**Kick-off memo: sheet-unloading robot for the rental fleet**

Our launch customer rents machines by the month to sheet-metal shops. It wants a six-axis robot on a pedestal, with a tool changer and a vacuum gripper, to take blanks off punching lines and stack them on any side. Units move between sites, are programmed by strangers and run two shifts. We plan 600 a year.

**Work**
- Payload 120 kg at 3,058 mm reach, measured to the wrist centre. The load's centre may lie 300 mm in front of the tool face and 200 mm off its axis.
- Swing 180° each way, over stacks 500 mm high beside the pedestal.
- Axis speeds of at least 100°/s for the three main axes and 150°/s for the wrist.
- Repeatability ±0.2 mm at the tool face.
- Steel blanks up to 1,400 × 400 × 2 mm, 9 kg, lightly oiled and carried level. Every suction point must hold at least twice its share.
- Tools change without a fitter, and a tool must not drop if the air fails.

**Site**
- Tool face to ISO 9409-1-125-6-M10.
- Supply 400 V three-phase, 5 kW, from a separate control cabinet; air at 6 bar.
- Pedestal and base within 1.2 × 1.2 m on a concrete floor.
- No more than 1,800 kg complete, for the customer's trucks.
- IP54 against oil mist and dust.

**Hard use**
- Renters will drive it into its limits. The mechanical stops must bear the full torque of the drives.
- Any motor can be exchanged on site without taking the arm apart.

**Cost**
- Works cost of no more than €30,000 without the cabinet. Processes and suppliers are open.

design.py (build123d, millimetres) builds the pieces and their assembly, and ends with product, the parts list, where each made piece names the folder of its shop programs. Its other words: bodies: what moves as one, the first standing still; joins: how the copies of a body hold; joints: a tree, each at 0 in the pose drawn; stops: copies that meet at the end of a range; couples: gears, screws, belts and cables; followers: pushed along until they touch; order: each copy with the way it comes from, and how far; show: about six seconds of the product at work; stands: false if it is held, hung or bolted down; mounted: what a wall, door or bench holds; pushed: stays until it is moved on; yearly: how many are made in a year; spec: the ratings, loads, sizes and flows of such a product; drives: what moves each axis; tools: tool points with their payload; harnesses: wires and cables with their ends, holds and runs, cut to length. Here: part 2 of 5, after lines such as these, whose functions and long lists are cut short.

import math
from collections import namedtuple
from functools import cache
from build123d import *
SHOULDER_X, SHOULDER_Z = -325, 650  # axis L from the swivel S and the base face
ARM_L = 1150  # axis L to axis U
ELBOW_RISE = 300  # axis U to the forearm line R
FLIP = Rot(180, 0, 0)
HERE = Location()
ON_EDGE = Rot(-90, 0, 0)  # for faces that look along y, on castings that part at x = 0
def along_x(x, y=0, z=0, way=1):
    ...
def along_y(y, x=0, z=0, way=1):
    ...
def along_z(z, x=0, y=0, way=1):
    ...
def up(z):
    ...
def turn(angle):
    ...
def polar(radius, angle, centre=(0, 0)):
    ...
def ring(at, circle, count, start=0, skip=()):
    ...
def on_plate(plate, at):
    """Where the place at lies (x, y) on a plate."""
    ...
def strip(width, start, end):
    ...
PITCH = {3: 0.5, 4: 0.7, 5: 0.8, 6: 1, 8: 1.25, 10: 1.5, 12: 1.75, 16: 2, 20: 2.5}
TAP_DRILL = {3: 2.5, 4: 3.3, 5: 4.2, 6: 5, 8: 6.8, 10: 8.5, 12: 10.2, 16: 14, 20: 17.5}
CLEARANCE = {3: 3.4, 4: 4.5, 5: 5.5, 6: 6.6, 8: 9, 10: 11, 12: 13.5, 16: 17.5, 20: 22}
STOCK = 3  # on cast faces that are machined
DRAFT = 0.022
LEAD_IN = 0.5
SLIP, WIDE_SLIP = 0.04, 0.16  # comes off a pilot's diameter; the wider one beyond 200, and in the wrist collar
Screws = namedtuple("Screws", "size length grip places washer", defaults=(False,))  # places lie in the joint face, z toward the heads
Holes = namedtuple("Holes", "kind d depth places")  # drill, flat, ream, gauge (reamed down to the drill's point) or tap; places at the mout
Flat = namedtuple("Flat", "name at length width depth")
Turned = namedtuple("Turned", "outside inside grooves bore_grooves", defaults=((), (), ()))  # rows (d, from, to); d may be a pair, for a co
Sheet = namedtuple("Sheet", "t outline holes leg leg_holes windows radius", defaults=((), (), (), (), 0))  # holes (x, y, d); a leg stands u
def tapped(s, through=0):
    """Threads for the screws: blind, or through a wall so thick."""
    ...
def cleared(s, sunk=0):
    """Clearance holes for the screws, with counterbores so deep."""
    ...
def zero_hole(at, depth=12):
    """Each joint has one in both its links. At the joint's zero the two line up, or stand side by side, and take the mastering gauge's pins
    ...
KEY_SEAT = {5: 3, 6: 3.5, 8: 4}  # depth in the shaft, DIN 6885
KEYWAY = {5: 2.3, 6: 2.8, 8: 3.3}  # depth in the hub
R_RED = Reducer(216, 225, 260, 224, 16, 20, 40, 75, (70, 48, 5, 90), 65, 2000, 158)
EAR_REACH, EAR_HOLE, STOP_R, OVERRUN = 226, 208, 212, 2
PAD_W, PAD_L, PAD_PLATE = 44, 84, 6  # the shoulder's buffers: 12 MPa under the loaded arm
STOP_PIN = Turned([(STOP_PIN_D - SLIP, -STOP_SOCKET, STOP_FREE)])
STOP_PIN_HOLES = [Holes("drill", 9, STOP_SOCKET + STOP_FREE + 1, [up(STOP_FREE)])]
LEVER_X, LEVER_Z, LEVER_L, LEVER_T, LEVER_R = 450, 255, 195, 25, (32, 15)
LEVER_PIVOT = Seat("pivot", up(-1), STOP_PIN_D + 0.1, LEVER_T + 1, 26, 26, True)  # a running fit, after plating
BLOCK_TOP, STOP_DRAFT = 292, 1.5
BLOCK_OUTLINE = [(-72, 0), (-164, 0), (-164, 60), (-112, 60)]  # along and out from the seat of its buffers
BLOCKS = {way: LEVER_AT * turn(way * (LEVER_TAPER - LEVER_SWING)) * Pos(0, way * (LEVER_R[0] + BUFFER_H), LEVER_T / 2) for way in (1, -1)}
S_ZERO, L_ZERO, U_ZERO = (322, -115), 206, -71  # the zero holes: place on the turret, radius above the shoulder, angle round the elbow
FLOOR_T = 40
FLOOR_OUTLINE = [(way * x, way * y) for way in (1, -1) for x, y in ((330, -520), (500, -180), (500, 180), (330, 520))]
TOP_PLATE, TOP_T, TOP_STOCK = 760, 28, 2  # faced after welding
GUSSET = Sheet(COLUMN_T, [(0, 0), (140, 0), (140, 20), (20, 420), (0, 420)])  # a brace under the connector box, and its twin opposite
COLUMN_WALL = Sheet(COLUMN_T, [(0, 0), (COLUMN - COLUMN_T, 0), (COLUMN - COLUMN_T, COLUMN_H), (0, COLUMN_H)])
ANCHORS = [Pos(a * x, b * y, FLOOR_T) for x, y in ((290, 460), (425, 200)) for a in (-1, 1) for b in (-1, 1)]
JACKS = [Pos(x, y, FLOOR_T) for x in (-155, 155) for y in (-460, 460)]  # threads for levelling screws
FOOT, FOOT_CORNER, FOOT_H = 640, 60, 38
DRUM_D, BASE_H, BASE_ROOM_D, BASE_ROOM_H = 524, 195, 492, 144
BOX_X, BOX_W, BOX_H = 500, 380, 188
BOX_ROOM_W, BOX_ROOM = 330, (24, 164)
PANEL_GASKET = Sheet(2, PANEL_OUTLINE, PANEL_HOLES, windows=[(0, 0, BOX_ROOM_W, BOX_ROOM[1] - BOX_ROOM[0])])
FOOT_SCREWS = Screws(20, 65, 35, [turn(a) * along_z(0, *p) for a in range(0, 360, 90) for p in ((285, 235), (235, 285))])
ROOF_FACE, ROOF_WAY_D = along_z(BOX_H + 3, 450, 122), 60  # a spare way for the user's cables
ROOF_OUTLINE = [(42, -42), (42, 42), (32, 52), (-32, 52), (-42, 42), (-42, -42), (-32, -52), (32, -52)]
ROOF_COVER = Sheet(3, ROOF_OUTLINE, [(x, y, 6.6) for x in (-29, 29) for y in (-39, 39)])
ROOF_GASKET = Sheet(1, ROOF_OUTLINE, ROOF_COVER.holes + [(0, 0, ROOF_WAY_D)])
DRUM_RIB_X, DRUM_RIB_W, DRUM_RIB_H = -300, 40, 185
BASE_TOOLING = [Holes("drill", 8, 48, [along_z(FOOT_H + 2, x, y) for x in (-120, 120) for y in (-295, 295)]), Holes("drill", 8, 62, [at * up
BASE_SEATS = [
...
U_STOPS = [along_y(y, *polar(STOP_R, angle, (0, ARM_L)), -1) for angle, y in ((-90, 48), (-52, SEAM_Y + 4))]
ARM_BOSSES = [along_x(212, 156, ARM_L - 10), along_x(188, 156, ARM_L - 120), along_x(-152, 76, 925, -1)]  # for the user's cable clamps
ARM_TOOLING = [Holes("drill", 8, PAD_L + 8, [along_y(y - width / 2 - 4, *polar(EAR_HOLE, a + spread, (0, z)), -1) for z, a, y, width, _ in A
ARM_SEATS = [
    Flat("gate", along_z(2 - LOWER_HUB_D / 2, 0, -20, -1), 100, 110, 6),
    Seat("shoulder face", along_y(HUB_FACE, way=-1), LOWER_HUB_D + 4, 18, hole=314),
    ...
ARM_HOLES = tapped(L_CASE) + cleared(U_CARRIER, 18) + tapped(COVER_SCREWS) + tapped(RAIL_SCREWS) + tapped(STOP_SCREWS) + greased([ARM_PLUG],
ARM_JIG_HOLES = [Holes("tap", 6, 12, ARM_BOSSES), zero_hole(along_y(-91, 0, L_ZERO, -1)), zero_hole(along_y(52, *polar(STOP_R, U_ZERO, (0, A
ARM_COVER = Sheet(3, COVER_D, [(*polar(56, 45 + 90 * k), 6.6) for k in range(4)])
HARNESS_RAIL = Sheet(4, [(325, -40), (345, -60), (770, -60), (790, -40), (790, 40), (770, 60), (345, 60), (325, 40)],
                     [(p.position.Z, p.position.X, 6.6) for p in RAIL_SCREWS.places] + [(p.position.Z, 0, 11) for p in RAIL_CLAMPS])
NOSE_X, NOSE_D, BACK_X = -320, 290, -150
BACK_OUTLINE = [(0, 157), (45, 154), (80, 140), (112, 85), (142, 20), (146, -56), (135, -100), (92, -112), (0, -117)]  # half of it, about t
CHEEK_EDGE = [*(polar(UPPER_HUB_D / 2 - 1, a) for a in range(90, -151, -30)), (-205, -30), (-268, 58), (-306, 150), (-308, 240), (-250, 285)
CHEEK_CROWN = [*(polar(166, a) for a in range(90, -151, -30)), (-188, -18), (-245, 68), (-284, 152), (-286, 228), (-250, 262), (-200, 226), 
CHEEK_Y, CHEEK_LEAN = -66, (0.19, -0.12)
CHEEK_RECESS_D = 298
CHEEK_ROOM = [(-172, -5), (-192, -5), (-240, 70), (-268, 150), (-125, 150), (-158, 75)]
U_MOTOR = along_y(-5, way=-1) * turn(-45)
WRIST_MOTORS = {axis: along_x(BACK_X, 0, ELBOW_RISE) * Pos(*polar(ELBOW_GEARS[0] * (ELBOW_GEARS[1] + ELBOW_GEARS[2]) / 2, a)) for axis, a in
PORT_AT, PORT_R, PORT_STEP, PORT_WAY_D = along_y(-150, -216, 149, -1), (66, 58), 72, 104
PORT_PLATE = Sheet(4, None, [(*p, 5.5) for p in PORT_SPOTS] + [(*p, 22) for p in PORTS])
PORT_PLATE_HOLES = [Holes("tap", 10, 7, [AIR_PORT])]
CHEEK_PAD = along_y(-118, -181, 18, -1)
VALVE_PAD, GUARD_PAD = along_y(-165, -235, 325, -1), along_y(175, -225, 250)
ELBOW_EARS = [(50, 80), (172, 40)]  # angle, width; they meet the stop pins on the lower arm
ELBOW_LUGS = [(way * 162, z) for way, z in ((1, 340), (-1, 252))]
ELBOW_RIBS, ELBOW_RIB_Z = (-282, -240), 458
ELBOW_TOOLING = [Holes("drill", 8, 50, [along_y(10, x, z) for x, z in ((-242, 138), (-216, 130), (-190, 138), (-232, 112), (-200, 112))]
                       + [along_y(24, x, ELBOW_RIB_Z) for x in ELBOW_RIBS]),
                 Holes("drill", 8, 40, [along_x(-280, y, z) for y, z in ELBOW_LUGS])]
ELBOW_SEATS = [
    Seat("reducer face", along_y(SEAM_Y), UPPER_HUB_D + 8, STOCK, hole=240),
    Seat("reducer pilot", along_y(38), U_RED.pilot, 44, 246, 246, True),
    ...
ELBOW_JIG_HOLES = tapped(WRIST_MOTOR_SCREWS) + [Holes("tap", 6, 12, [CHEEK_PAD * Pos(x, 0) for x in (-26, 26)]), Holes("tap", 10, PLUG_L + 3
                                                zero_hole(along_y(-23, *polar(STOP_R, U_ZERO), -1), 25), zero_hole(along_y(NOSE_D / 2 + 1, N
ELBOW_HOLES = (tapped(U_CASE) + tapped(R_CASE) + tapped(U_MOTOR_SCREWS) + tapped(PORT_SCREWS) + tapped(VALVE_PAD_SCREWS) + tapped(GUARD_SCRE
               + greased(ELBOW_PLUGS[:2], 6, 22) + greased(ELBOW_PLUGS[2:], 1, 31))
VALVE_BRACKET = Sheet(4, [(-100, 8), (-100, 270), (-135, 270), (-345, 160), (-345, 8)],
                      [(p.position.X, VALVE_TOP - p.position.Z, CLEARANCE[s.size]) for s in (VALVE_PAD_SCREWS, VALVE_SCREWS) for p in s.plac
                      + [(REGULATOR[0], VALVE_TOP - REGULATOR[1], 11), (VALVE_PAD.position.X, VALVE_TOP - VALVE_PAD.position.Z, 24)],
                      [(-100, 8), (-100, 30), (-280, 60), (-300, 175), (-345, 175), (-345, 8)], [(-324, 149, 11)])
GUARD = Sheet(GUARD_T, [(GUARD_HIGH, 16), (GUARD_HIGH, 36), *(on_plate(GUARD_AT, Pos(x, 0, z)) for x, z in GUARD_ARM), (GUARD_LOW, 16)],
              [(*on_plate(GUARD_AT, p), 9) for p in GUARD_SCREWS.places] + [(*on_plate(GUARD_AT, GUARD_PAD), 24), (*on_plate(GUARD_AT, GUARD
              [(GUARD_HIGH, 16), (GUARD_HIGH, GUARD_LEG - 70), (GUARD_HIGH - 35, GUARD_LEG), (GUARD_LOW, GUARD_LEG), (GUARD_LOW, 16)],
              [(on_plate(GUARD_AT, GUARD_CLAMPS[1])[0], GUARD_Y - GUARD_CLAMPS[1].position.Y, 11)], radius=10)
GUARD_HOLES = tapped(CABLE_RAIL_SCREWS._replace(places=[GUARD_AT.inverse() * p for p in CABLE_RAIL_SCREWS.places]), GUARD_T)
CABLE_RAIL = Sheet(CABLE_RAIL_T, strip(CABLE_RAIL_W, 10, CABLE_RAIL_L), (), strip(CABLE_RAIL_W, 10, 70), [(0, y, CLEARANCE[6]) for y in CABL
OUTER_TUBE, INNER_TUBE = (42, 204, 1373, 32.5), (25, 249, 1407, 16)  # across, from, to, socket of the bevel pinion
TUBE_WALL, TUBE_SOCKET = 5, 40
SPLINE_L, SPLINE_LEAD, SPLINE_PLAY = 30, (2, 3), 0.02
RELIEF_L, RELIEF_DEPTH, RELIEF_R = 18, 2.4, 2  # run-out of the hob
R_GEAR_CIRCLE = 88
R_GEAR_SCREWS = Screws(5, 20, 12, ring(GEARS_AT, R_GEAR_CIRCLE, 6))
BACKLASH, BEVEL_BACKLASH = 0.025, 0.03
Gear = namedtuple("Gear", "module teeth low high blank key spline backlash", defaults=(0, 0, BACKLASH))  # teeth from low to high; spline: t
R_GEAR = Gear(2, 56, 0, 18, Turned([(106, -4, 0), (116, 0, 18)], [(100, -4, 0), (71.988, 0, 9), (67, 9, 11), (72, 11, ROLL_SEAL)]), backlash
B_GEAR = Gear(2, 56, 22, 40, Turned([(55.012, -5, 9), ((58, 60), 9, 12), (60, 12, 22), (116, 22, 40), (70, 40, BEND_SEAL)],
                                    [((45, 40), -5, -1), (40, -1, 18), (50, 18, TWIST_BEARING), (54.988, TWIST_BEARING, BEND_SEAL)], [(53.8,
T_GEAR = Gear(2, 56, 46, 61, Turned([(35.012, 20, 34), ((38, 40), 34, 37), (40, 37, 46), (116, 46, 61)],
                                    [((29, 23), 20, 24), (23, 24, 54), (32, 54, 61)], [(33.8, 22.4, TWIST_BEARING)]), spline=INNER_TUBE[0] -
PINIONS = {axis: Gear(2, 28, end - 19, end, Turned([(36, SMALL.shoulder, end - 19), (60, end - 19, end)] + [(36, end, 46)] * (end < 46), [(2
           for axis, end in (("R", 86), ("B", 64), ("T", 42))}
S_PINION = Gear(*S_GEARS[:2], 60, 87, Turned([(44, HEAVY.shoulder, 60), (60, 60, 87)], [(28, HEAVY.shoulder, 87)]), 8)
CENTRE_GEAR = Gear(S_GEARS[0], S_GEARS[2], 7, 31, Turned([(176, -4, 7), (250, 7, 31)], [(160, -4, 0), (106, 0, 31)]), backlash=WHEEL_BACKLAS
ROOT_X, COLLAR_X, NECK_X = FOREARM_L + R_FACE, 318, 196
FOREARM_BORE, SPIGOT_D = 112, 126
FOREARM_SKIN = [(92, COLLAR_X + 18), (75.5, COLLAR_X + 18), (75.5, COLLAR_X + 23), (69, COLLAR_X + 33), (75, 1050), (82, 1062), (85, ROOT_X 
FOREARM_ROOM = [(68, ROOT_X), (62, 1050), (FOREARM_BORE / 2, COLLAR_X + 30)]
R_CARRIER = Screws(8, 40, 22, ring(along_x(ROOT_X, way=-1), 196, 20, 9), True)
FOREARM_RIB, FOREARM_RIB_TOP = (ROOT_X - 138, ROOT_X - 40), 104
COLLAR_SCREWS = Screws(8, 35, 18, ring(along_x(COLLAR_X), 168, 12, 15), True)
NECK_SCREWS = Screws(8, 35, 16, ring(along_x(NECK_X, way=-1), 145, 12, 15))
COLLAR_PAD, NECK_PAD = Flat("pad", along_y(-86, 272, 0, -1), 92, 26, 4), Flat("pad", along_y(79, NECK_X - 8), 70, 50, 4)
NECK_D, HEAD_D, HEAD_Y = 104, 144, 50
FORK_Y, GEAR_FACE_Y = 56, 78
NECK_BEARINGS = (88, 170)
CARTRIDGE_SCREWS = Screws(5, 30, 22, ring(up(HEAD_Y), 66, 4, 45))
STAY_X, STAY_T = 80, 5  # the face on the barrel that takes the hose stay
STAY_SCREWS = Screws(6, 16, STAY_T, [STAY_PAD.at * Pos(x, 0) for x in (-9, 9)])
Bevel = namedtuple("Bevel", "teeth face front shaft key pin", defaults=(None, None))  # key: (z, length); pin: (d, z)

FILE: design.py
BEVEL_MODULE, BEVEL_TIP, BEVEL_ROOT = 3, 2.4, 3.75
SHIM = 0.5  # a pack at each bevel gear's shoulder and one under its circlip; leaves go from one to the other to set the mesh
MITRE_SHAFT = Bevel(16, 7.5, 20, Turned([(22, 28, 29.5), (17, 29.5, 99.5)], (), [(16.2, 96.5, 97.6)]), (87, 16))
TWIST_MITRE = Bevel(16, 7.5, 20, Turned([(22, 28, 31.5), (17, 31.5, 83.5)], (), [(16.2, 80.5, 81.6)]), (57, 40))
INNER_PINION = Bevel(16, 7.5, 20, Turned([(22, 28, 31.5), (17, 31.5, 86), (INNER_TUBE[3] - SLIP, 86, 285)], (), [(16.2, 82.5, 83.6)]), None, (6, 268))
OUTER_PINION = Bevel(24, 11, 32, Turned([(54, 41, NECK_BEARINGS[0] - SHIM), (45.012, NECK_BEARINGS[0] - SHIM, OUTER_TUBE[1]), (OUTER_TUBE[3] - SLIP, OUTER_TUBE[1], 240)],
                                        [(34.988, 32, 82), (29, 82, 90), (20, 90, 240)], [(42.5, 189.5, 191.35)]), None, (8, 222))
BEND_BEVEL = Bevel(24, 11, 32, Turned([(30, 41, 49.5), (17, 49.5, 119.5)], (), [(16.2, 116.5, 117.6)]), (85, 40))
WRIST_GEAR = Gear(2, 30, 82, 96, Turned([(23, 78, 82), (64, 82, 96)], [(16.98, 78, 96)]), 5)
IDLER = Gear(2, 30, 82, 96, Turned([(64, 82, 96)], [(35, 82, 84), (39.988, 84, 96)]))
IDLER_PIN = Turned([(12.015, 62, 78), (21, 78, 84), (16.98, 84, 96.5), (17 - SLIP, 96.5, 108.3)], (), [(16.2, 96, 97.1)])  # the dowelled cover carries its outer end and keeps it in
CARTRIDGE = Turned([(44, 30, 40), (54 - SLIP, 40, HEAD_Y), (80.012, HEAD_Y, GEAR_FACE_Y)], [(34.988, 30, 40), (30, 40, 68), (34.988, 68, GEAR_FACE_Y)])
CARTRIDGE_HOLES = cleared(CARTRIDGE_SCREWS, 6)
NECK_SPACER = Turned([(53, NECK_BEARINGS[0] + 19, NECK_BEARINGS[1])], [(45.2, NECK_BEARINGS[0] + 19, NECK_BEARINGS[1])])
PINION_SPACER = Turned([(22, 42, 72)], [(17.2, 42, 72)])
SEAL_CARRIER = Turned([(85 - WIDE_SLIP, 189, 202), (118, 202, 210)], [(76, 189, 194), (62, 194, 202), (50, 202, 210)])
SEAL_CARRIER_SCREWS = Screws(5, 16, 8, ring(along_x(202), 104, 4, 45))
NECK_HOLES = [Holes("drill", 9, 17, [p * FLIP for p in NECK_SCREWS.places])] + tapped(SEAL_CARRIER_SCREWS) + [zero_hole(along_z(HEAD_D / 2, 0, 38), 10)]
SEAL_CARRIER_HOLES = cleared(Screws(5, 16, 8, ring(up(202), 104, 4, 45)))
BEARINGS = {"6003": (17, 35, 10), "6203": (17, 40, 12), "6209": (45, 85, 19), "6811": (55, 72, 9), "6816": (80, 100, 10), "6907": (35, 55, 10)}

# ---------------------------------------------------------------- tool changer and gripper; z from the wrist centre
CHANGER_D, MASTER_Z, CHANGER_Z = 190, -285, -335
# The changer's master turns inside a ring, which passes air and signals to it. The hose stay keeps the ring still on the wrist, so the hose takes no part in T's two turns.
RING_Z, RING_BORE, RING_PLAY = (-279, -239), 156, 0.05
STAY_AT = along_x(STAY_X)  # x up, y away from the gear cover
RING_SCREWS = Screws(6, 14, STAY_T, [along_x(STAY_X, 68, z) for z in (-250, -268)])
STAY_CLAMP = along_x(STAY_X + STAY_T, 140, -194)
HOSE_STAY = Sheet(STAY_T, [(-131, -48), (-131, -78), (-178, -158), (-210, -158), (-224, -80), (-278, -80), (-278, -56), (-200, -56), (-172, -48)],
                  [(p.position.Z, -p.position.Y, d) for places, d in ((STAY_SCREWS.places + RING_SCREWS.places, CLEARANCE[6]), ([STAY_CLAMP], CLEARANCE[10])) for p in places])
MODULE = Pos(STAY_X, 120, -276) * Rot(0, 45, 0)  # the slanting face of the ring's air and signal module
SPACER_H, ADAPTER_T = 38, 12
BEAM_W, BEAM_H, BEAM_L, BEAM_Y = 45, 90, 1440, -200
BEAM_TOP, BEAM_BACK = CHANGER_Z - SPACER_H - ADAPTER_T, BEAM_Y + BEAM_W / 2
BEAM_Z, BEAM_UNDER = BEAM_TOP - BEAM_H / 2, BEAM_TOP - BEAM_H
CORES, SLOT_LIP = (-BEAM_H / 4, BEAM_H / 4), 4.5
CROSS_ARMS, CROSS_ARM_L = (-170, 170), 290
# Six cups of 81 N at 75% vacuum hold a blank of 1400 x 400 x 2, 9 kg, 5.5 times. It is carried level, at 2 m/s and 3 m/s2 at most, which asks under half of what they bear sideways on oil.
CUP_PITCH, CUP_REACH, CUP_DROP, REAR_CUP_Y = 450, 55, 50, 75  # reach: from the middle of the profile
FRONT_CUPS = [along_z(BEAM_UNDER, CUP_PITCH * k, BEAM_Y - CUP_REACH) for k in (-1.5, -0.5, 0.5, 1.5)]
REAR_CUPS = [along_z(BEAM_UNDER, x + way * CUP_REACH, REAR_CUP_Y) * turn(90 * way) for x, way in zip(CROSS_ARMS, (-1, 1))]
CUPS = [at * turn(port) for at, port in zip(FRONT_CUPS + REAR_CUPS, (0, 0, 180, 180, 0, 180))]
# The ejectors' three plates reach below the cups: they dip beside the stack and square the blank's long edge. Two of them carry a cup; the other four cups sit on tabs.
EJECTORS, EJECTOR_Z = (-378, 170, 605), -510
BRACKET_T, BRACKET_W, BRACKET_FLARE, BRACKET_DROP, BRACKET_Y = 3, 190, 240, 90, -285
BRACKETS = [Pos(x, BRACKET_Y, BEAM_UNDER) * Rot(0, 180, 0) for x in EJECTORS]
BRACKET_SPOTS, TAB_SPOTS = ([(x, y) for x in (-half, half)] for half, y in ((70, BEAM_Y - BRACKET_Y), (22, CUP_REACH)))
CUP_TABS = [at * Rot(0, 180, 0) for at in FRONT_CUPS[:2] + REAR_CUPS]
STEM_HOLE, SILENCERS = 12.5, (-43, 43)
TOOL_SPACER = Turned([(CHANGER_D, 0, 12), ((CHANGER_D, 170), 12, 22), (170, 22, SPACER_H)], [(90, 0, SPACER_H)])
SPACER_SCREWS = Screws(10, 70, SPACER_H + ADAPTER_T, ring(along_z(CHANGER_Z, way=-1), 125, 6, 30))
TOOL_SPACER_HOLES = [Holes("drill", 11, SPACER_H + 1, ring(up(SPACER_H), 125, 6, 30))]
ADAPTER_SCREWS = Screws(8, 25, ADAPTER_T, [along_z(BEAM_TOP, x, y) * turn(90) for x in CROSS_ARMS for y in (-50, 0, 50)], True)
BEAM_SCREWS = Screws(8, 70, BEAM_W, [along_y(BEAM_BACK, x, BEAM_Z + z, -1) for x in CROSS_ARMS for z in CORES], True)  # into the cross arms' cores
BRACKET_SCREWS, TAB_SCREWS = (Screws(8, 16, BRACKET_T, [at * Pos(*p) for at in places for p in spots], True) for places, spots in ((BRACKETS, BRACKET_SPOTS), (CUP_TABS, TAB_SPOTS)))
EJECTOR_AT = [along_y(BRACKET_Y, x, EJECTOR_Z, -1) for x in EJECTORS]
EJECTOR_SCREWS = Screws(5, 12, BRACKET_T, [at * FLIP * Pos(0, y) for at in EJECTOR_AT for y in SILENCERS])
ADAPTER_PLATE = Sheet(ADAPTER_T, [(way * x, way * y) for way in (1, -1) for x, y in ((60, -100), (195, -65), (195, 65), (60, 100))], [(0, 0, 80)])
ADAPTER_HOLES = [Holes("drill", d, ADAPTER_T + 1, places) for d, places in ((11, ring(up(ADAPTER_T), 125, 6, 30)), (9, [up(ADAPTER_T - BEAM_TOP) * p for p in ADAPTER_SCREWS.places]))]
BEAM_AT = Pos(0, BEAM_Y, BEAM_Z)
BEAM_HOLES = cleared(BEAM_SCREWS._replace(places=[BEAM_AT.inverse() * p for p in BEAM_SCREWS.places]))
CROSS_ARM_HOLES = tapped(BEAM_SCREWS._replace(places=[along_x(0, 0, z, -1) for z in CORES]))
FLARED_LEG = [(way * w / 2, v) for way in (1, -1) for w, v in ((BRACKET_W, 6), (BRACKET_W, 40), (BRACKET_FLARE, 78), (BRACKET_FLARE, BRACKET_DROP))[::way]]
EJECTOR_BRACKET, MIDDLE_BRACKET = (Sheet(BRACKET_T, strip(BRACKET_W, 6, 105), [(*p, 9) for p in BRACKET_SPOTS] + [(*on_plate(BRACKETS[k], FRONT_CUPS[k + 1]), STEM_HOLE)],
                                         leg, [(x, BEAM_UNDER - EJECTOR_Z, CLEARANCE[5]) for x in SILENCERS]) for k, leg in ((2, strip(BRACKET_W, 6, BRACKET_DROP)), (1, FLARED_LEG)))
CUP_TAB = Sheet(BRACKET_T, [(16, -16), (35, 32), (35, 75), (-35, 75), (-35, 32), (-16, -16)], [(*p, 9) for p in TAB_SPOTS] + [(0, 0, STEM_HOLE)])
# Tie mounts for the gripper's lines, x along the slot: six in the beam's front, one on its top, one on each cross arm
BEAM_FRONT, TIE_MOUNT_H = BEAM_Y - BEAM_W / 2, 6
TIE_MOUNTS = [*(along_y(BEAM_FRONT, x, BEAM_Z + CORES[1], -1) * turn(90) for x in (-560, -240, -50, 90, 320, 510)), along_z(BEAM_TOP, -400, BEAM_Y),
              *(along_x(x + way * BEAM_W / 2, -80, BEAM_Z + CORES[1], way) * turn(90) for x, way in zip(CROSS_ARMS, (-1, 1)))]
SENSOR_TIE = (-63, 88)  # two slots for the lead's tie
SENSOR_POST = Sheet(5, [(-52, -22), (52, -22), (52, 22), (0, 68), (-13, 202), (-83, 202), (-88, 62), (-52, 22)], [(-30, 0, 9), (30, 0, 9), (-48, 180, 18.4)],
                    windows=[(SENSOR_TIE[0] + x, SENSOR_TIE[1], 6, 8) for x in (-7, 7)])
SENSOR_POST_AT = along_y(BEAM_BACK + SENSOR_POST.t, -472, BEAM_Z + CORES[1], -1) * turn(-90)  # on the beam's back; x along it, y up
SENSOR_POST_SCREWS = Screws(8, 16, SENSOR_POST.t, [SENSOR_POST_AT * Pos(x, y, SENSOR_POST.t) * FLIP for x, y, _ in SENSOR_POST.holes[:2]])
SENSOR_AT = SENSOR_POST_AT * Pos(*SENSOR_POST.holes[2][:2]) * turn(90)  # it looks down behind the beam
CLAMP_BORES = [HARNESS_D[k] for k in (0, 0, 1, 1, 2, 2, 2, 2)]  # the harness thins as the cables of S and L leave it


# ================================================================ shapes used by several pieces
def spun(profile, at=HERE):
    """A solid of revolution about z from corners (radius, z), or (radius, z, fillet)."""
    with BuildPart() as body:
        with BuildSketch(Plane.XZ):
            add(outlined(profile))
        revolve(axis=Axis.Z)
    return at * body.part


def outlined(corners, radius=0):
    """A face through corners (x, y) or (x, y, fillet); radius rounds all of them."""
    points = [c[:2] for c in corners]
    if sum(a[0] * b[1] - a[1] * b[0] for a, b in zip(points, points[1:] + points[:1])) < 0:
        points.reverse()
    with BuildSketch() as face:
        Polygon(*points, align=None)
        if radius:
            fillet(face.vertices(), radius)
        for x, y, r in (c for c in corners if len(c) == 3):
            fillet(face.vertices().sort_by_distance((x, y, 0))[0], r)
    return face.sketch


def rod(d, low, high, at=HERE, taper=0):
    """A cylinder, or a cone that narrows by taper a millimetre from low to high."""
    return spun([(0, low), (d / 2, low), (d / 2 - taper * abs(high - low), high), (0, high)], at)


def prism(face, low, high, at=HERE):
    return at * up(low) * Solid.extrude(face.faces()[0], (0, 0, high - low))


def lobed(radii, step):
    """Two circles, step apart along -x, and the tangents between them."""
    lean = 90 + math.degrees(math.asin((radii[0] - radii[1]) / step))
    with BuildSketch() as face:
        with BuildLine():
            ThreePointArc(polar(radii[0], -lean), (radii[0], 0), polar(radii[0], lean))
            Line(polar(radii[0], lean), polar(radii[1], lean, (-step, 0)))
            ThreePointArc(polar(radii[1], lean, (-step, 0)), (-step - radii[1], 0), polar(radii[1], -lean, (-step, 0)))
            Line(polar(radii[1], -lean, (-step, 0)), polar(radii[0], -lean))
        make_face()
    return face.sketch


def symmetric(half):
    """A face from the corners (x, y, fillet) on one side of the x axis."""
    return outlined(half + [(x, -y, r) for x, y, r in half[::-1] if y])


def drafted(low, high, half, at):
    """A slab from z = low to high at x = +-half, which thickens toward its parting at x = 0."""
    spans = (-half - 10, 0, half + 10)
    section = outlined([(x, low - DRAFT * (half - abs(x))) for x in spans] + [(-x, high + DRAFT * (half - abs(x))) for x in spans])
    return prism(section, -1500, 1500, at * Plane.XZ.location)


def shrunk(corners, by):
    """The corners of an anticlockwise outline, moved inward."""
    ways = [Vector(a[1] - b[1], b[0] - a[0]).normalized() * by for a, b in zip(corners[-1:] + corners, corners[1:] + corners[:1])]
    return [(c[0] + w.X, c[1] + w.Y, *c[2:]) for c, w in zip(corners, ways)]


def cushion(edge, crown, base, face):
    """A crowned wall that rises from the outline edge (x, z) at y = base to the outline crown on the plane y = face(x, z)."""
    count = len(edge)
    gaps = [math.dist(a, b) for a, b in zip(edge, edge[1:] + edge[:1])]
    sections = []
    for inset, rise in ((0, 0), (0.08, 0.25), (0.19, 0.5), (0.37, 0.75), (0.65, 0.92), (1, 1)):
        flat = [(e[0] + (c[0] - e[0]) * inset, e[1] + (c[1] - e[1]) * inset) for e, c in zip(edge, crown)]
        points = [Vector(x, base + (face(x, z) - base) * rise, z) for x, z in flat] * 2
        slope = lambda k: (points[k + 1] - points[k - 1]) / (gaps[k % count] + gaps[k - 1])
        sections.append(Wire([Edge.make_spline(points[a:b + 1], [slope(a), slope(b)], parameters=[sum(gaps[a:k]) for k in range(a, b + 1)], scale=False)
                              for a, b in ((0, count // 2), (count // 2, count))]))
    return Solid.make_loft(sections)


def limb(rows, fullness=3.2):
    """A smooth body along z through rounded sections, which lean in from the parting at x = 0."""
    sections = []
    for z, half, near, far in rows:
        middle, deep, halves = (near + far) / 2, (far - near) / 2, []
        for way in (1, -1):
            points = []
            for k in range(13):
                c, s = polar(1, 15 * k)
                reach = (abs(c) ** fullness + abs(s) ** fullness) ** (-1 / fullness)
                points.append(Vector(way * half * s * reach * (0 < k < 12), middle + way * (deep - DRAFT * half * s * reach) * c * reach, z))
            ends = [Vector(side * way, -way * DRAFT, 0) * half * 0.26 for side in (1, -1)]
            halves.append(Edge.make_spline(points, ends, parameters=list(range(13)), scale=False))
        sections.append(Wire(halves))
    return Solid.make_loft(sections)


def ear(at, root, reach, widths, thick):
    """A lug along x of at, from root to reach, tapered both ways."""
    return at * Solid.make_loft([Wire.make_rect(w, t, Plane.YZ.offset(x)) for x, w, t in zip((root, reach), widths, (thick + 6, thick))], ruled=True)


def tapered(face, at, depth, angle=2):
    """A pad or pocket with draft, from the face at at to depth along its z."""
    return at * Solid.extrude_taper(face.faces()[0], (0, 0, depth), angle)


def oblong(x, y, radius=0):
    return outlined([(x[0], y[0]), (x[1], y[0]), (x[1], y[1]), (x[0], y[1])], radius)


def rib(x, y, at, depths, radius=4):
    """A rib across the parting at at, so deep along its z and against it."""
    return tapered(oblong(x, y, radius), at, depths[0]) + tapered(oblong(x, (-y[1], -y[0]), radius), at * FLIP, depths[1])


def drilled(holes):
    """What drills, reamers and taps take away."""
    tools = []
    for kind, d, depth, places in holes:
        core = TAP_DRILL[d] if kind == "tap" else d - 0.3 if kind == "ream" else d
        deep = drill_depth(kind, d, depth)
        profile = [(0, 0), (d / 2, 0), (d / 2, -depth)] + [(core / 2, -depth), (core / 2, -deep)] * (core < d) + [(0, -deep - 0.182 * core * (kind != "flat"))]
        tool = spun(profile)
        tools += [place * tool for place in places]
    return tools


def drill_depth(kind, d, depth):
    return depth + (2 * PITCH[d] if kind == "tap" else 1 if kind == "ream" else 0)


def machine(seats=(), holes=()):
    """Cuts seats, flats and holes from the part that is being built."""
    for s in seats:
        corners = [(x * s.length / 2, y * s.width / 2) for x, y in ((-1, -1), (1, -1), (1, 1), (-1, 1))] if isinstance(s, Flat) else None
        if corners:
            add(prism(outlined(corners, 10), 0, s.depth, s.at), mode=Mode.SUBTRACT)
        else:
            mouth = [(s.d / 2, s.depth - 1), (s.d / 2 + 1, s.depth)] if s.fit else [(s.d / 2, s.depth)]
            add(spun([(0, 0), (s.d / 2, 0), *mouth, (0, s.depth)], s.at), mode=Mode.SUBTRACT)
    for group in holes:
        add(drilled([group]), mode=Mode.SUBTRACT)


def contour(rows, way=1):
    """Corners (radius, z) along rows of a turned piece, with a lead-in at each edge. way: 1 outside, -1 inside."""
    ends = [(d if isinstance(d, tuple) else (d, d), low, high) for d, low, high in rows]
    points = []
    for k, ((d0, d1), low, high) in enumerate(ends):
        before = way * (d0 - ends[k - 1][0][1]) if k else 9
        after = way * (d1 - ends[k + 1][0][0]) if k + 1 < len(ends) else 9
        edge = lambda drop: LEAD_IN if d0 == d1 and d0 and drop > 1.5 else 0
        for r, z in ((d0 / 2 - way * edge(before), low), (d0 / 2, low + edge(before)), (d1 / 2, high - edge(after)), (d1 / 2 - way * edge(after), high)):
            if not points or math.dist(points[-1], (r, z)) > 1e-6:
                points.append((r, z))
    return points


def bore_rows(piece):
    """The inside rows of a turned piece, closed with solid metal up to its top."""
    top = piece.outside[-1][2]
    rows = list(piece.inside) or [(0, piece.outside[0][1], top)]
    return rows + [(0, rows[-1][2], top)] * (rows[-1][2] < top)


def grooved(grooves, way=1):
    """way: 1 outside, -1 inside."""
    for d, low, high in grooves:
        add(spun([(d / 2, low), (d / 2 + 4 * way, low), (d / 2 + 4 * way, high), (d / 2, high)]), mode=Mode.SUBTRACT)


def turned(piece, holes=(), at=HERE):
    with BuildPart() as part:
        add(spun(contour(piece.outside) + contour(bore_rows(piece), -1)[::-1], at))
        grooved(piece.grooves)
        grooved(piece.bore_grooves, -1)
        machine(holes=holes)
    return part.part


def sheet_face(outline, holes, windows=()):
    with BuildSketch() as face:
        if isinstance(outline, list):
            add(outlined(outline))
        elif isinstance(outline, Sketch):
            add(outline)
        else:
            Circle(outline / 2)
        for x, y, d in holes:
            with Locations((x, y)):
                Circle(d / 2, mode=Mode.SUBTRACT)
        for x, y, w, h in windows:
            with Locations((x, y)):
                Rectangle(w, h, mode=Mode.SUBTRACT)
    return face.sketch


def sheet(piece, holes=()):
    """A cut plate; its leg is bent up square, at an inside radius of one thickness unless it names another."""
    t, outer = piece.t, piece.t + (piece.radius or piece.t)
    with BuildPart() as part:
        extrude(sheet_face(piece.outline, piece.holes, piece.windows), t)
        if piece.leg:
            extrude(Plane.XZ * sheet_face(piece.leg, piece.leg_holes), -t)
            with BuildSketch(Plane.YZ.offset(piece.leg[-1][0])):
                with Locations((outer, outer)):
                    Circle(outer)
                    Circle(outer - t, mode=Mode.SUBTRACT)
                Rectangle(outer, outer, align=Align.MIN, mode=Mode.INTERSECT)
            extrude(amount=piece.leg[0][0] - piece.leg[-1][0])
        machine(holes=holes)
    return part.part


def octagon(across, corner):
    a, b = across / 2, across / 2 - corner
    return [(a, -b), (a, b), (b, a), (-b, a), (-a, b), (-a, -b), (-b, -a), (b, -a)]


def hexagon(across, low, high, at=HERE):
    return prism(outlined([polar(across / math.sqrt(3), 60 * k) for k in range(6)]), low, high, at)


def block(x, y, z, radius=0):
    return prism(oblong(x, y, radius), *z)


def key_place(shaft, width, z):
    """Where a parallel key lies in a shaft along z: on its +x side."""
    return along_x(shaft / 2 - KEY_SEAT[width], 0, z)


def key_shape(width, height, length):
    with BuildPart() as key:
        with BuildSketch():
            SlotOverall(length, width)
        extrude(amount=height)
    return key.part


# ================================================================ pedestal
FLOOR_SHEET = Sheet(FLOOR_T, FLOOR_OUTLINE, [(0, 0, 620)])
FLOOR_HOLES = [Holes("drill", 22, FLOOR_T + 1, ANCHORS), Holes("tap", 20, FLOOR_T + 5, JACKS)]
TOP_SHEET = Sheet(TOP_T + TOP_STOCK, octagon(TOP_PLATE, 40))  # it closes the base's room from below
TOP_FACE = Flat("mounting face", up(TOP_T), TOP_PLATE + 24, FOOT + 20, TOP_STOCK)
TOP_TOOLING = [Holes("drill", 8, TOP_SHEET.t + 1, [Pos(x, y, TOP_SHEET.t) for x in (-300, 300) for y in (-365, 365)])]
TOP_HOLES = [Holes("tap", 20, TOP_T + 5, [up(TOP_T) * p for p in FOOT_SCREWS.places])]


def make_floor_plate():
    return sheet(FLOOR_SHEET, FLOOR_HOLES)


def make_column_wall():
    return sheet(COLUMN_WALL)


def make_gusset():
    return sheet(GUSSET)


def make_top_plate():
    with BuildPart() as plate:
        add(sheet(TOP_SHEET))
        machine([TOP_FACE], TOP_TOOLING + TOP_HOLES)
    return plate.part

# ================================================================ base
@cache
def base_skin():
    with BuildPart() as skin:
        extrude(up(-STOCK) * outlined(octagon(FOOT, FOOT_CORNER), 30), FOOT_H + STOCK, taper=2)
        fillet(skin.edges().group_by(Axis.Z)[-1], 5)
        r = DRUM_D / 2
        add(spun([(0, 10), (r + 22, 10), (r + 20, FOOT_H - 1), (r + 5, FOOT_H + 4, 12), (r, BASE_H + STOCK, 10), (0, BASE_H + STOCK)]))
        with BuildPart() as box:
            extrude(up(-STOCK) * outlined([(150, -BOX_W / 2 - 4), (BOX_X + 6, -BOX_W / 2 - 4), (BOX_X + 6, BOX_W / 2 + 4), (150, BOX_W / 2 + 4)]), BOX_H + STOCK, taper=1.2)
            fillet(box.edges().group_by(Axis.Z)[-1].filter_by(Axis.X), 6)
        with BuildPart() as drum_rib:
            add(tapered(oblong((DRUM_RIB_X, 12 - r), (-DRUM_RIB_W / 2, DRUM_RIB_W / 2), 14), up(FOOT_H - 5), DRUM_RIB_H - FOOT_H + 5, 1.5))
            fillet(drum_rib.edges().group_by(Axis.Z)[-1], 8)
        # on the box's roof: the stop lever's boss, the blocks of its buffers, and the cover's pad
        root = BOX_H - 2
        add(rod(2 * LEVER_R[0] + 2, root, LEVER_Z + STOCK, Pos(LEVER_X, 0), DRAFT))
        for way, at in BLOCKS.items():
            drop = at.position.Z - root
            with BuildSketch(mode=Mode.PRIVATE) as plan:
                add(outlined([(x, way * y) for x, y in BLOCK_OUTLINE], 3))
                offset(amount=drop * math.tan(math.radians(STOP_DRAFT)))
            add(tapered(plan.sketch, at * up(-drop), BLOCK_TOP - root, STOP_DRAFT))
        add(tapered(outlined(shrunk(ROOF_OUTLINE, -3), 4), ROOF_FACE * up(-5), 5 + STOCK))
    return skin.part


def base_room():
    """The cored room under the deck, and the way to the connector box."""
    with BuildPart() as room:
        add(spun([(0, -50), (BASE_ROOM_D / 2 - 3, -50), (BASE_ROOM_D / 2, -STOCK), (BASE_ROOM_D / 2 - 4, BASE_ROOM_H, 25), (0, BASE_ROOM_H)]))
        add(rod(44, 0, BOX_ROOM[0], Pos(BASE_CLAMP.position.X, 0)), mode=Mode.SUBTRACT)  # boss of the harness clamp
        add(along_x(0) * block(BOX_ROOM, (-BOX_ROOM_W / 2, BOX_ROOM_W / 2), (120, BOX_X + 60), 14) - rod(DRUM_D - 24, BASE_ROOM_H - 10, BASE_H))
    return room.part


def base_well():
    return spun([(0, BASE_ROOM_H), (54, BASE_ROOM_H), (55, 162), (202, 162, 4), (203.5, BASE_H + 10), (0, BASE_H + 10)])


def make_base():
    with BuildPart() as base:
        add(base_skin())
        add([base_room(), base_well()], mode=Mode.SUBTRACT)
        machine(BASE_SEATS, BASE_TOOLING + BASE_HOLES)
    return base.part


def stop_lever_sheet():
    return Sheet(LEVER_T, lobed(LEVER_R, LEVER_L), [(0, 0, LEVER_PIVOT.hole)])


def make_stop_lever():
    with BuildPart() as lever:
        add(sheet(stop_lever_sheet()))
        machine([LEVER_PIVOT])
    return lever.part


def make_roof_cover():
    return sheet(ROOF_COVER)


def make_roof_gasket():
    return sheet(ROOF_GASKET)


def make_panel_gasket():
    return sheet(PANEL_GASKET)


def make_connector_plate():
    return sheet(CONNECTOR_PLATE, CONNECTOR_PLATE_HOLES)


def make_encoder_board():
    return sheet(Sheet(BOARD_T, [(x * BOARD_W / 2, y * BOARD_H / 2) for x, y in ((-1, -1), (1, -1), (1, 1), (-1, 1))], [(*p, 3.2) for p in BOARD_HOLES] + CELL_PEGS))


# ================================================================ turret
def wall_face(x, z):
    return WALL_FACE[0] + (z - WALL_FACE[1]) * WALL_LEAN


def deck(low, high, wall=0):
    return prism(outlined(shrunk([(*p, 60 - wall) if p[1] != WALL_Y else p for p in DECK], wall)), low, high)


def motor_pad(low, high, wall=0):
    """The pad of the swivel motor, run into the wall as a rib."""
    x, y = S_MOTOR_XY
    return prism(outlined([(x - 121 + wall, WALL_Y), (x + 121 - wall, WALL_Y), *((x + way * (115 - wall), y + 115 - wall, 90 - wall) for way in (1, -1))]), low, high)


def motor_recess(y, depth, wall=0):
    """The recess round the shoulder's motor, with a tip for its plugs."""
    tip = Vector(RECESS_TIP[1] - SHOULDER_Z, RECESS_TIP[0] - SHOULDER_X)
    return tapered(lobed((RECESS_D / 2 + wall, RECESS_TIP[2] / 2 + wall), tip.length), along_y(y, *SHOULDER) * turn(math.degrees(math.atan2(-tip.Y, -tip.X))), depth)


def stop_block():
    """Runs out from the wall, with a face for each of the shoulder's buffers and a gusset toward the swivel."""
    faces = [polar(way * (PAD_W / 2 + 2), facing + 90, (x, z)) for x, z, facing in L_SEATS for way in (1, -1)]
    corners = [(z, x) for x, z in [*faces, (-200, 362), (-200, 350), (-365, 350), (faces[0][0], 410)]]
    with BuildSketch() as root:
        add(outlined(corners))
        offset(amount=(L_EAR_Y - WALL_Y) * math.tan(math.radians(STOP_DRAFT)), kind=Kind.INTERSECTION)
    length = STOP_END - WALL_Y
    return tapered(root.sketch, along_y(WALL_Y), length, STOP_DRAFT) - rod(28, 12, length, along_y(WALL_Y, *STOP_POCKET), -0.03)


def swivel_boss():
    return rod(SWIVEL_BOSS_D, CARRIER_Z - 6, DECK_Z + 1)


@cache
def turret_skin():
    inner = along_y(WALL_Y, way=-1)  # x up, y forward, z into the wall
    with BuildPart() as skin:
        add(deck(DECK_Z, DECK_Z + 80))
        add(drafted(0, DECK_TOP - DRAFT * 400, 400, along_z(0, 0, WALL_Y) * turn(90)), mode=Mode.INTERSECT)
        add(cushion(WALL_EDGE, WALL_CROWN, WALL_Y, wall_face))
        add([swivel_boss(), stop_block()])
        add(motor_pad(340, 420) & drafted(0, S_MOTOR_Z + 1, 300, along_z(0, 0, WALL_Y) * turn(90)))
        # lifting pads, the lugs of two zero holes, and equipment pads
        for x, y, way in LIFTING_PADS:
            add(tapered(oblong((-19, 26), (-54, 54), 8), along_y(y - 110 * way, x, LIFTING_Z, way), 110, 1.2))
        add(rib((DECK_Z + 1, DECK_TOP - 2), (280, LUG_X + STOCK), along_y(WALL_Y), (55, 40)))
        add(tapered(outlined([(800, 270), (866, 270), (866, 380), (800, 380)], 8), inner, 48))
        for x in WALL_PADS:
            add(tapered(outlined([(WALL_PAD_Z[0] - 18, -x - 17), (WALL_PAD_Z[1] + 18, -x - 17), (WALL_PAD_Z[1] + 18, -x + 17), (WALL_PAD_Z[0] - 18, -x + 17)], 14), along_y(-250, way=-1), -250 - WALL_PAD_Y))
        add(motor_recess(RECESS_Y - STOCK - 120, 120), mode=Mode.SUBTRACT)
        add(rod(100, -1, 60, along_y(WALL_Y, *SHOULDER, -1), -0.035), mode=Mode.SUBTRACT)
    return skin.part


def deck_room():
    """Cored from below: the room of the centre gear and its pinion, and the hollow round the boss."""
    with BuildPart() as room:
        add(deck(280, DECK_ROOM, 22).split(Plane.XZ.offset(-WALL_Y), Keep.BOTTOM))
        add(motor_pad(280, PAD_ROOM, 18))
        add([rod(SWIVEL_BOSS_D, 270, 400) - rod(GEAR_ROOM_D, 270, 400), rod(150, 270, 400)], mode=Mode.SUBTRACT)
        add(block((-380, -190), (-STOP_END - 2, STOP_END + 2), (DECK_Z, 400)), mode=Mode.SUBTRACT)  # rib under the stop block, which holds the dog
        add([rod(GEAR_ROOM_D, 280, 350), rod(72, 280, PAD_ROOM + 8, Pos(*S_MOTOR_XY))])
    return room.part


def wall_room():
    """Cored from the inner side: the hollow of the wall, round the shoulder's ring."""
    x, z = SHOULDER
    with BuildPart() as room:
        add(cushion(shrunk(WALL_EDGE, WALL_T + 2), shrunk(WALL_CROWN, 12), WALL_Y, lambda x, z: wall_face(x, z) + WALL_T))
        add(prism(outlined([(520, -600), (900, -600), (900, x + 110), (z, x + 110), (520, x)]), -330, 0, along_y(0)), mode=Mode.SUBTRACT)
        add(motor_recess(-320, 200, 23), mode=Mode.SUBTRACT)
        add(rod(SWIVEL_BOSS_D, 300, DECK_TOP), mode=Mode.SUBTRACT)
        # the web from the shoulder's ring down to the deck and the stop block, and the sill along the deck
        add(prism(outlined([(300, -600), (z, -600), (z, WEB_X), (DECK_TOP + 6, WEB_X, 20), (DECK_TOP + 6, -30), (418, 10), (418, 300), (300, 300)]), WALL_Y - WEB_T, 0, along_y(0)), mode=Mode.SUBTRACT)
        add(rod(WEB_HOLE[2], 0, WEB_T + 2, along_y(WALL_Y, *WEB_HOLE[:2], -1)))
        add(rod(CABLE_HOLE[2], 0, 170, along_y(WALL_Y, *CABLE_HOLE[:2], -1), 0.02))
    return room.part


def make_turret():
    with BuildPart() as turret:
        add(turret_skin())
        add([deck_room(), wall_room()], mode=Mode.SUBTRACT)
        machine(TURRET_SEATS, TURRET_TOOLING + SWIVEL_HOLES + TURRET_HOLES + TURRET_JIG_HOLES + tapped(TUBE_SCREWS))
    return turret.part


def make_cable_tube():
    return turned(CABLE_TUBE, CABLE_TUBE_HOLES)


def make_tube_diaphragm():
    return sheet(DIAPHRAGM)


def make_diaphragm_ring():
    return sheet(DIAPHRAGM_RING)


def make_swivel_dog():
    return turned(DOG)


# ================================================================ lower arm
@cache
def arm_skin():
    low, high = LOWER_HUB_D / 2, UPPER_HUB_D / 2
    with BuildPart() as skin:
        add(limb(ARM_ROWS))
        add(spun([(0, -70), (low, -70), (low, 48, 36), (0, 48)], along_y(0) * turn(90)) & drafted(HUB_FACE - STOCK, 43, low, ON_EDGE))
        add(spun([(0, 70), (high, 70), (high, 197, 30), (0, 197)], along_y(0, 0, ARM_L) * turn(90)) & drafted(SEAM_Y + 1, 192.5, high, ON_EDGE))
        for z in WINDOW_Z:
            add(rod(168, 130, 200, along_y(0, 0, z) * turn(90), 0.18) & drafted(0, 192.5, high, ON_EDGE))
        add(rod(52, -34, 8, U_STOPS[0] * turn(90)) & drafted(U_STOPS[0].position.Y - STOCK, 200, 26, ON_EDGE))
        add(ear(Pos(U_STOPS[1].position + (0, 32, 0)) * Plane.XZ.location, -70, 25, (90, 48), 70))
        for z, angle, y, width, reach in ARM_EARS:
            add(ear(Pos(0, y, z) * Plane.XZ.location * turn(angle), 170, reach, (76, 76 - 0.75 * (reach - 170)), width))
        add([rod(26, -70, 0, at, 0.04) for at in ARM_BOSSES])
        # pads of the two zero holes
        add(rib((L_ZERO - 10, L_ZERO + 22), (50, 90), along_x(0), (36, 36)))
        add(rib((ARM_L - 222, ARM_L - 187), (-90, -51), along_x(0), (88, 8)))
    return skin.part


def arm_windows():
    plugs = [rod(WINDOW_D, 100, 260, along_y(0, 0, z)) for z in WINDOW_Z] + [rod(WINDOW_D, 0, 170, along_y(0, 0, COVER_Z, -1))]
    return [plug & drafted(-150, 240, 50, ON_EDGE) for plug in plugs]


def arm_rooms():
    """The cored hollow with its three windows, and the cups of the two reducers."""
    with BuildPart() as room:
        add(limb(ARM_ROOM))
        add(rod(COVER_D + 30, -COVER_Y - 20, 120, along_y(0, 0, COVER_Z, -1) * turn(40)), mode=Mode.SUBTRACT)  # boss under the cover
        add(rod(UPPER_HUB_D - 8, 0, 200, along_y(0, 0, ARM_L)), mode=Mode.SUBTRACT)
        add(spun([(0, 0), (RIM_D / 2 + RIM_WALL, 0), (RIM_D / 2 + RIM_WALL, RIM_Y + RIM_WALL, 12), (UPPER_HUB_D / 2 - 10, RIM_Y + 3 * RIM_WALL), (0, RIM_Y + 3 * RIM_WALL)], along_y(0, 0, ARM_L)),
            mode=Mode.SUBTRACT)  # collar behind the elbow's rim
        add([rod(56, -depth, 20, at * turn(40)) for at, depth in zip(U_STOPS, (70, 100))], mode=Mode.SUBTRACT)  # bosses round the stop pins
        add(arm_windows())
    shoulder = spun([(0, 0), (157, 0, 3), (157, 150), (0, 150)], along_y(0, way=-1)) & drafted(-130, 99, 160, ON_EDGE)
    elbow = spun([(0, -174), (66, -174, 4), (72, -154), (118, -154), (122, -174, 6), (160, -174, 16), (160, 0), (0, 0)], along_y(0, 0, ARM_L, -1)) & drafted(10, 199, 160, ON_EDGE)
    return [room.part, shoulder, elbow]


def make_lower_arm():
    with BuildPart() as arm:
        add(arm_skin())
        add(arm_rooms(), mode=Mode.SUBTRACT)
        machine(ARM_SEATS, ARM_TOOLING + ARM_HOLES + ARM_JIG_HOLES)
    return arm.part


def make_stop_pin():
    return turned(STOP_PIN, STOP_PIN_HOLES)


def make_arm_cover():
    return sheet(ARM_COVER)


def make_harness_rail():
    return sheet(HARNESS_RAIL)


# ================================================================ elbow housing
def gear_case():
    """Round at the forearm, three-lobed at the motors."""
    sections = []
    for x, share in ((NOSE_X - 10, 0), (-265, 0.12), (-205, 0.8), (BACK_X + 10, 1)):
        nose = [polar(NOSE_D / 2, math.degrees(math.atan2(z, y))) for y, z in BACK_OUTLINE]
        half = [(a[0] + (b[0] - a[0]) * share, a[1] + (b[1] - a[1]) * share) for a, b in zip(nose, BACK_OUTLINE)]
        sections.append(Wire([Edge.make_spline([Vector(x, way * round(y, 6), ELBOW_RISE + z) for y, z in half], [Vector(0, way * 42, -1), Vector(0, -way * 85, -3)], parameters=list(range(9)), scale=False)
                              for way in (1, -1)]))
    return Solid.make_loft(sections) & drafted(NOSE_X - 2, BACK_X + STOCK, 160, along_x(0) * turn(90))


def port_outline(rim=0):
    return Pos(PORT_STEP / 2, 0) * lobed([r + rim for r in PORT_R], PORT_STEP)


@cache
def elbow_skin():
    with BuildPart() as skin:
        add(cushion(CHEEK_EDGE, CHEEK_CROWN, 0, lambda x, z: CHEEK_Y + CHEEK_LEAN[0] * x + CHEEK_LEAN[1] * z))
        add(rod(UPPER_HUB_D + 2, 0, SEAM_Y + STOCK, along_y(0), DRAFT))
        add(gear_case())
        add(tapered(port_outline(7), PORT_AT * up(PORT_AT.position.Y), STOCK - PORT_AT.position.Y, 1.3))
        add(tapered(oblong((-39, 45), (-14, 14), 6), CHEEK_PAD * up(-60), 60))
        add(tapered(outlined([(160, -34), (EAR_REACH, -16, 8), (EAR_REACH, 16, 8), (160, 34)]), along_y(0, way=-1) * turn(U_ZERO - 90), 22))  # lug of the zero hole
        for at, d in ((VALVE_PAD, 89), (GUARD_PAD, 100)):
            add(rod(d, -abs(at.position.Y), STOCK, at, DRAFT))
        for angle, width in ELBOW_EARS:
            add(tapered(outlined([(170, -30), (EAR_REACH, -11, 8), (EAR_REACH, 11, 8), (170, 30)]), along_y(0) * turn(90 - angle), width, 1.3))
        for y, z in ELBOW_LUGS:
            add(rod(34, 115, abs(y) + 12 - 11 * (y < 0), along_y(0, -300, z, math.copysign(1, y)), 0.035))
        add([rib((430, ELBOW_RIB_Z + 13), (x - 10, x + 10), along_y(0), (23, 23)) for x in ELBOW_RIBS])
        add(spun([(0, STOCK), (CHEEK_RECESS_D / 2, STOCK, 14), (CHEEK_RECESS_D / 2 + 6, 170), (0, 170)], U_MOTOR), mode=Mode.SUBTRACT)
        add(spun([(0, -12), (51, -12), (50, 0), (52, 24), (123, 24, 4), (124.5, 90), (0, 90)], along_y(0)), mode=Mode.SUBTRACT)
    return skin.part


def elbow_room():
    """The cored room of the roll reducer and the three spur pairs."""
    with BuildPart() as room:
        add(spun([(0, -420), (128, -420), (128, -288), (108, -288), (108, -240), (98, -170, 6), (0, -170)], along_x(0, 0, ELBOW_RISE)))
        for motor in WRIST_MOTORS.values():
            add(rod(70, -96, -20, motor))
        add([rod(84, -118, 112, along_y(0, -225, 255)), rod(64, -80, -25, GUARD_PAD), rod(62, 60, 140, along_y(0, -231, 320, -1))])  # hollows behind the pads
    return room.part


def cheek_room():
    """The cored hollow behind the port plate."""
    with BuildPart() as room:
        add(prism(outlined([(z, -x) for x, z in CHEEK_ROOM], 8), 16, 90, along_y(0, way=-1)))
        add(spun([(0, -74), (PORT_WAY_D / 2, -74, 10), (PORT_WAY_D / 2, 50), (0, 50)], PORT_AT))
    return room.part


def make_elbow_housing():
    with BuildPart() as housing:
        add(elbow_skin())
        add([elbow_room(), cheek_room()], mode=Mode.SUBTRACT)
        machine(ELBOW_SEATS, ELBOW_TOOLING + ELBOW_HOLES + ELBOW_JIG_HOLES)
    return housing.part


def make_port_plate():
    return sheet(PORT_PLATE._replace(outline=port_outline()), PORT_PLATE_HOLES)


def make_valve_bracket():
    return sheet(VALVE_BRACKET)


def make_motor_guard():
    return sheet(GUARD, GUARD_HOLES)


def make_cable_rail():
    return sheet(CABLE_RAIL)


# ================================================================ gears
def involute_half(module, teeth, radius, backlash):
    """Half the angle of a tooth at that radius, in degrees."""
    pitch, involute = module * teeth / 2, lambda a: math.tan(a) - a
    pressure = math.radians(20)
    return math.degrees((math.pi * module / 2 - backlash) / 2 / pitch + involute(pressure) - involute(math.acos(min(1, pitch * math.cos(pressure) / radius))))


def toothed(module, teeth, root, tip, backlash):
    """The outline of involute teeth between two radii, one of them on +x."""
    start = max(root, module * teeth / 2 * math.cos(math.radians(20)))
    flank = [(r, involute_half(module, teeth, r, backlash)) for r in (start, (start + tip) / 2, tip)]
    foot, step, edges = flank[0][1], 360 / teeth, []
    for angle in (k * step for k in range(teeth)):
        for way in (1, -1):
            edges.append(Edge.make_three_point_arc(*[polar(r, angle + way * a) for r, a in flank]))
            if start > root:
                edges.append(Edge.make_line(polar(root, angle + way * foot), polar(start, angle + way * foot)))
        edges.append(Edge.make_line(polar(tip, angle - flank[2][1]), polar(tip, angle + flank[2][1])))
        edges.append(Edge.make_line(polar(root, angle + foot), polar(root, angle + step - foot)))
    return Wire(edges)


def tooth_gaps(module, teeth, low, high, backlash):
    """What a hob takes away."""
    pitch = module * teeth / 2
    return prism(Face(Wire.make_circle(pitch + module + 2), [toothed(module, teeth, pitch - 1.25 * module, pitch + module + 0.05, backlash)]), low, high)


def spline_bore(teeth):
    """What a broach takes from a bore on the pitch circle."""
    return toothed(1, teeth, teeth / 2 - 0.3, teeth / 2 + 1.2, -SPLINE_PLAY)


def spur(gear, holes=()):
    """A turned blank with hobbed teeth; one of them, and the keyway or a groove of the spline, lies on +x."""
    with BuildPart() as wheel:
        add(turned(gear.blank, holes))
        add(tooth_gaps(*gear[:4], gear.backlash), mode=Mode.SUBTRACT)
        if gear.spline:
            add(prism(Face(spline_bore(gear.spline)), gear.blank.inside[0][1], gear.blank.inside[-1][2]), mode=Mode.SUBTRACT)
        if gear.key:
            bore, low, high = gear.blank.inside[0]
            add(block((0, bore / 2 + KEYWAY[gear.key]), (-gear.key / 2, gear.key / 2), (low, high)), mode=Mode.SUBTRACT)
    return wheel.part


def bevel_gap(gear):
    """Half of a tooth gap on the back cone, from the root's middle to beyond the tip: three points of the round root, two more of the flank."""
    cone = BEVEL_MODULE * gear.teeth / math.sqrt(2)
    virtual = gear.teeth * math.sqrt(2)
    start = cone - 2.1
    flank = [polar(r, 180 / virtual - involute_half(BEVEL_MODULE, virtual, r, BEVEL_BACKLASH)) for r in (start, cone + 0.4, cone + BEVEL_TIP + 0.6)]
    floor = cone - BEVEL_ROOT
    root = [(floor, 0), (floor + 0.293 * (flank[0][0] - floor), 0.707 * flank[0][1])]
    return [Vector(u / math.sqrt(2), v, (2 * cone - u) / math.sqrt(2)) for u, v in root + flank]


def bevel_head(gear):
    """Corners (radius, z) of a mitre gear's blank, from its front face round to its back."""
    pitch = BEVEL_MODULE * gear.teeth / 2
    toe = 1 - gear.face / (pitch * math.sqrt(2))
    tip = (pitch + BEVEL_TIP / math.sqrt(2), pitch - BEVEL_TIP / math.sqrt(2))
    back = gear.shaft.outside[0][1]
    return [(2 * pitch * toe - gear.front, gear.front), (tip[0] * toe, tip[1] * toe), tip, (2 * pitch - back, back)]


def bevel(gear):
    """A mitre gear in one piece with its shaft; a gap and the key lie on +x."""
    half = bevel_gap(gear)
    other = [Vector(p.X, -p.Y, p.Z) for p in half]

    def section(size):
        a, b = [p * size for p in half], [p * size for p in other]
        return Wire([Edge.make_three_point_arc(b[2], a[0], a[2]), Edge.make_three_point_arc(*a[2:]), Edge.make_line(a[4], b[4]), Edge.make_three_point_arc(*b[:1:-1])])

    cutter = Solid.make_loft([section(0.66), section(1.04)], ruled=True)
    first = gear.shaft.outside[0]
    inside = contour(gear.shaft.inside, -1)[:-2] if gear.shaft.inside else [(0, gear.front)]
    inside.append((inside[-1][0], gear.shaft.outside[-1][2]))
    with BuildPart() as part:
        add(spun(bevel_head(gear) + [(first[0] / 2, first[1])] + contour(gear.shaft.outside)[2:] + inside[::-1]))
        add([turn(k * 360 / gear.teeth) * cutter for k in range(gear.teeth)], mode=Mode.SUBTRACT)
        grooved(gear.shaft.grooves)
        if gear.key:
            add(key_place(17, 5, gear.key[0]) * key_shape(5, 5, gear.key[1]), mode=Mode.SUBTRACT)
        if gear.pin:
            add(rod(gear.pin[0], -30, 30, along_x(0, 0, gear.pin[1])), mode=Mode.SUBTRACT)
    return part.part

def make_swivel_pinion():
    return spur(S_PINION)


def make_centre_gear():
    return spur(CENTRE_GEAR, CENTRE_GEAR_TOOLING + CENTRE_GEAR_HOLES)


def make_roll_pinion():
    return spur(PINIONS["R"])


def make_bend_pinion():
    return spur(PINIONS["B"])


def make_twist_pinion():
    return spur(PINIONS["T"])


def make_roll_gear():
    return spur(R_GEAR, R_GEAR_HOLES)


def make_bend_gear():
    return spur(B_GEAR, SCREW_WAYS)


def make_twist_gear():
    return spur(T_GEAR, SCREW_WAYS)


def make_wrist_gear():
    return spur(WRIST_GEAR)


def make_idler_gear():
    return spur(IDLER)


def make_outer_bevel_pinion():
    return bevel(OUTER_PINION)


def make_inner_bevel_pinion():
    return bevel(INNER_PINION)


def make_bend_bevel_gear():
    return bevel(BEND_BEVEL)


def make_mitre_shaft():
    return bevel(MITRE_SHAFT)


def make_twist_mitre_gear():
    return bevel(TWIST_MITRE)


CENTRE_GEAR_TOOLING = [Holes("drill", 8, 32, ring(up(CENTRE_GEAR.high), 142, 4, 22.5))]
CENTRE_GEAR_HOLES = cleared(CENTRE_GEAR_SCREWS._replace(places=ring(HERE, 142, 8)), 10)
R_GEAR_HOLES = cleared(R_GEAR_SCREWS._replace(places=ring(HERE, R_GEAR_CIRCLE, 6)), 6)
SCREW_WAYS = [Holes("drill", 9, T_GEAR.high - B_GEAR.low + 1, ring(up(T_GEAR.high), R_GEAR_CIRCLE, 6))]  # the roll gear's screws pass through the other two


def drive_tube(tube, pin):
    d, low, high, socket = tube
    with BuildPart() as part:
        with BuildSketch(Plane.XY.offset(low)):
            Circle(d / 2)
            Circle(d / 2 - TUBE_WALL, mode=Mode.SUBTRACT)
        extrude(amount=high - low)
        add(rod(socket, low, low + TUBE_SOCKET), mode=Mode.SUBTRACT)
        root, floor = high - SPLINE_L, d / 2 - RELIEF_DEPTH
        add(spun([(d, root), (floor, root, RELIEF_R), (floor, root - RELIEF_L, RELIEF_R), (d, root - RELIEF_L)]), mode=Mode.SUBTRACT)
        add(spun([(d / 2 - SPLINE_LEAD[0], high), (d / 2 + SPLINE_LEAD[0], high), (d / 2 + SPLINE_LEAD[0], high - 2 * SPLINE_LEAD[1])]), mode=Mode.SUBTRACT)
        add(tooth_gaps(1, d - 2, root - RELIEF_R, high, SPLINE_PLAY), mode=Mode.SUBTRACT)
        add(rod(pin[0], -30, 30, along_x(0, 0, pin[1])), mode=Mode.SUBTRACT)
    return part.part


def make_outer_drive_tube():
    return drive_tube(OUTER_TUBE, OUTER_PINION.pin)


def make_inner_drive_tube():
    return drive_tube(INNER_TUBE, INNER_PINION.pin)


# ================================================================ forearm and wrist
FOREARM_HOLES = [Holes("drill", 9, s.grip + 1, [p * FLIP for p in s.places]) for s in (R_CARRIER, COLLAR_SCREWS)] + [zero_hole(along_y(FOREARM_SKIN[-1][0], ROOT_X - 11), 10)]


def forearm_rib():
    return tapered(oblong(FOREARM_RIB, (-6, 6), 4), up(78), FOREARM_RIB_TOP - 78)


def make_forearm():
    spigot, pilot = (SPIGOT_D - WIDE_SLIP) / 2, R_RED.carrier / 2
    with BuildPart() as forearm:
        add(spun([(FOREARM_BORE / 2, COLLAR_X - 6), (spigot - 1, COLLAR_X - 6), (spigot, COLLAR_X - 5), (spigot, COLLAR_X), (92, COLLAR_X), *FOREARM_SKIN,
                  (122, ROOT_X + 4), (pilot + 1, ROOT_X + 4), (pilot, ROOT_X + 3), (pilot, ROOT_X), *FOREARM_ROOM], along_x(0)))
        add(forearm_rib())
        machine(holes=FOREARM_HOLES)
    return forearm.part


def collar_pad():
    x, y, _ = COLLAR_PAD.at.position
    return rib((x - 11, x + 11), (y - STOCK, -62), HERE, (35, 35))
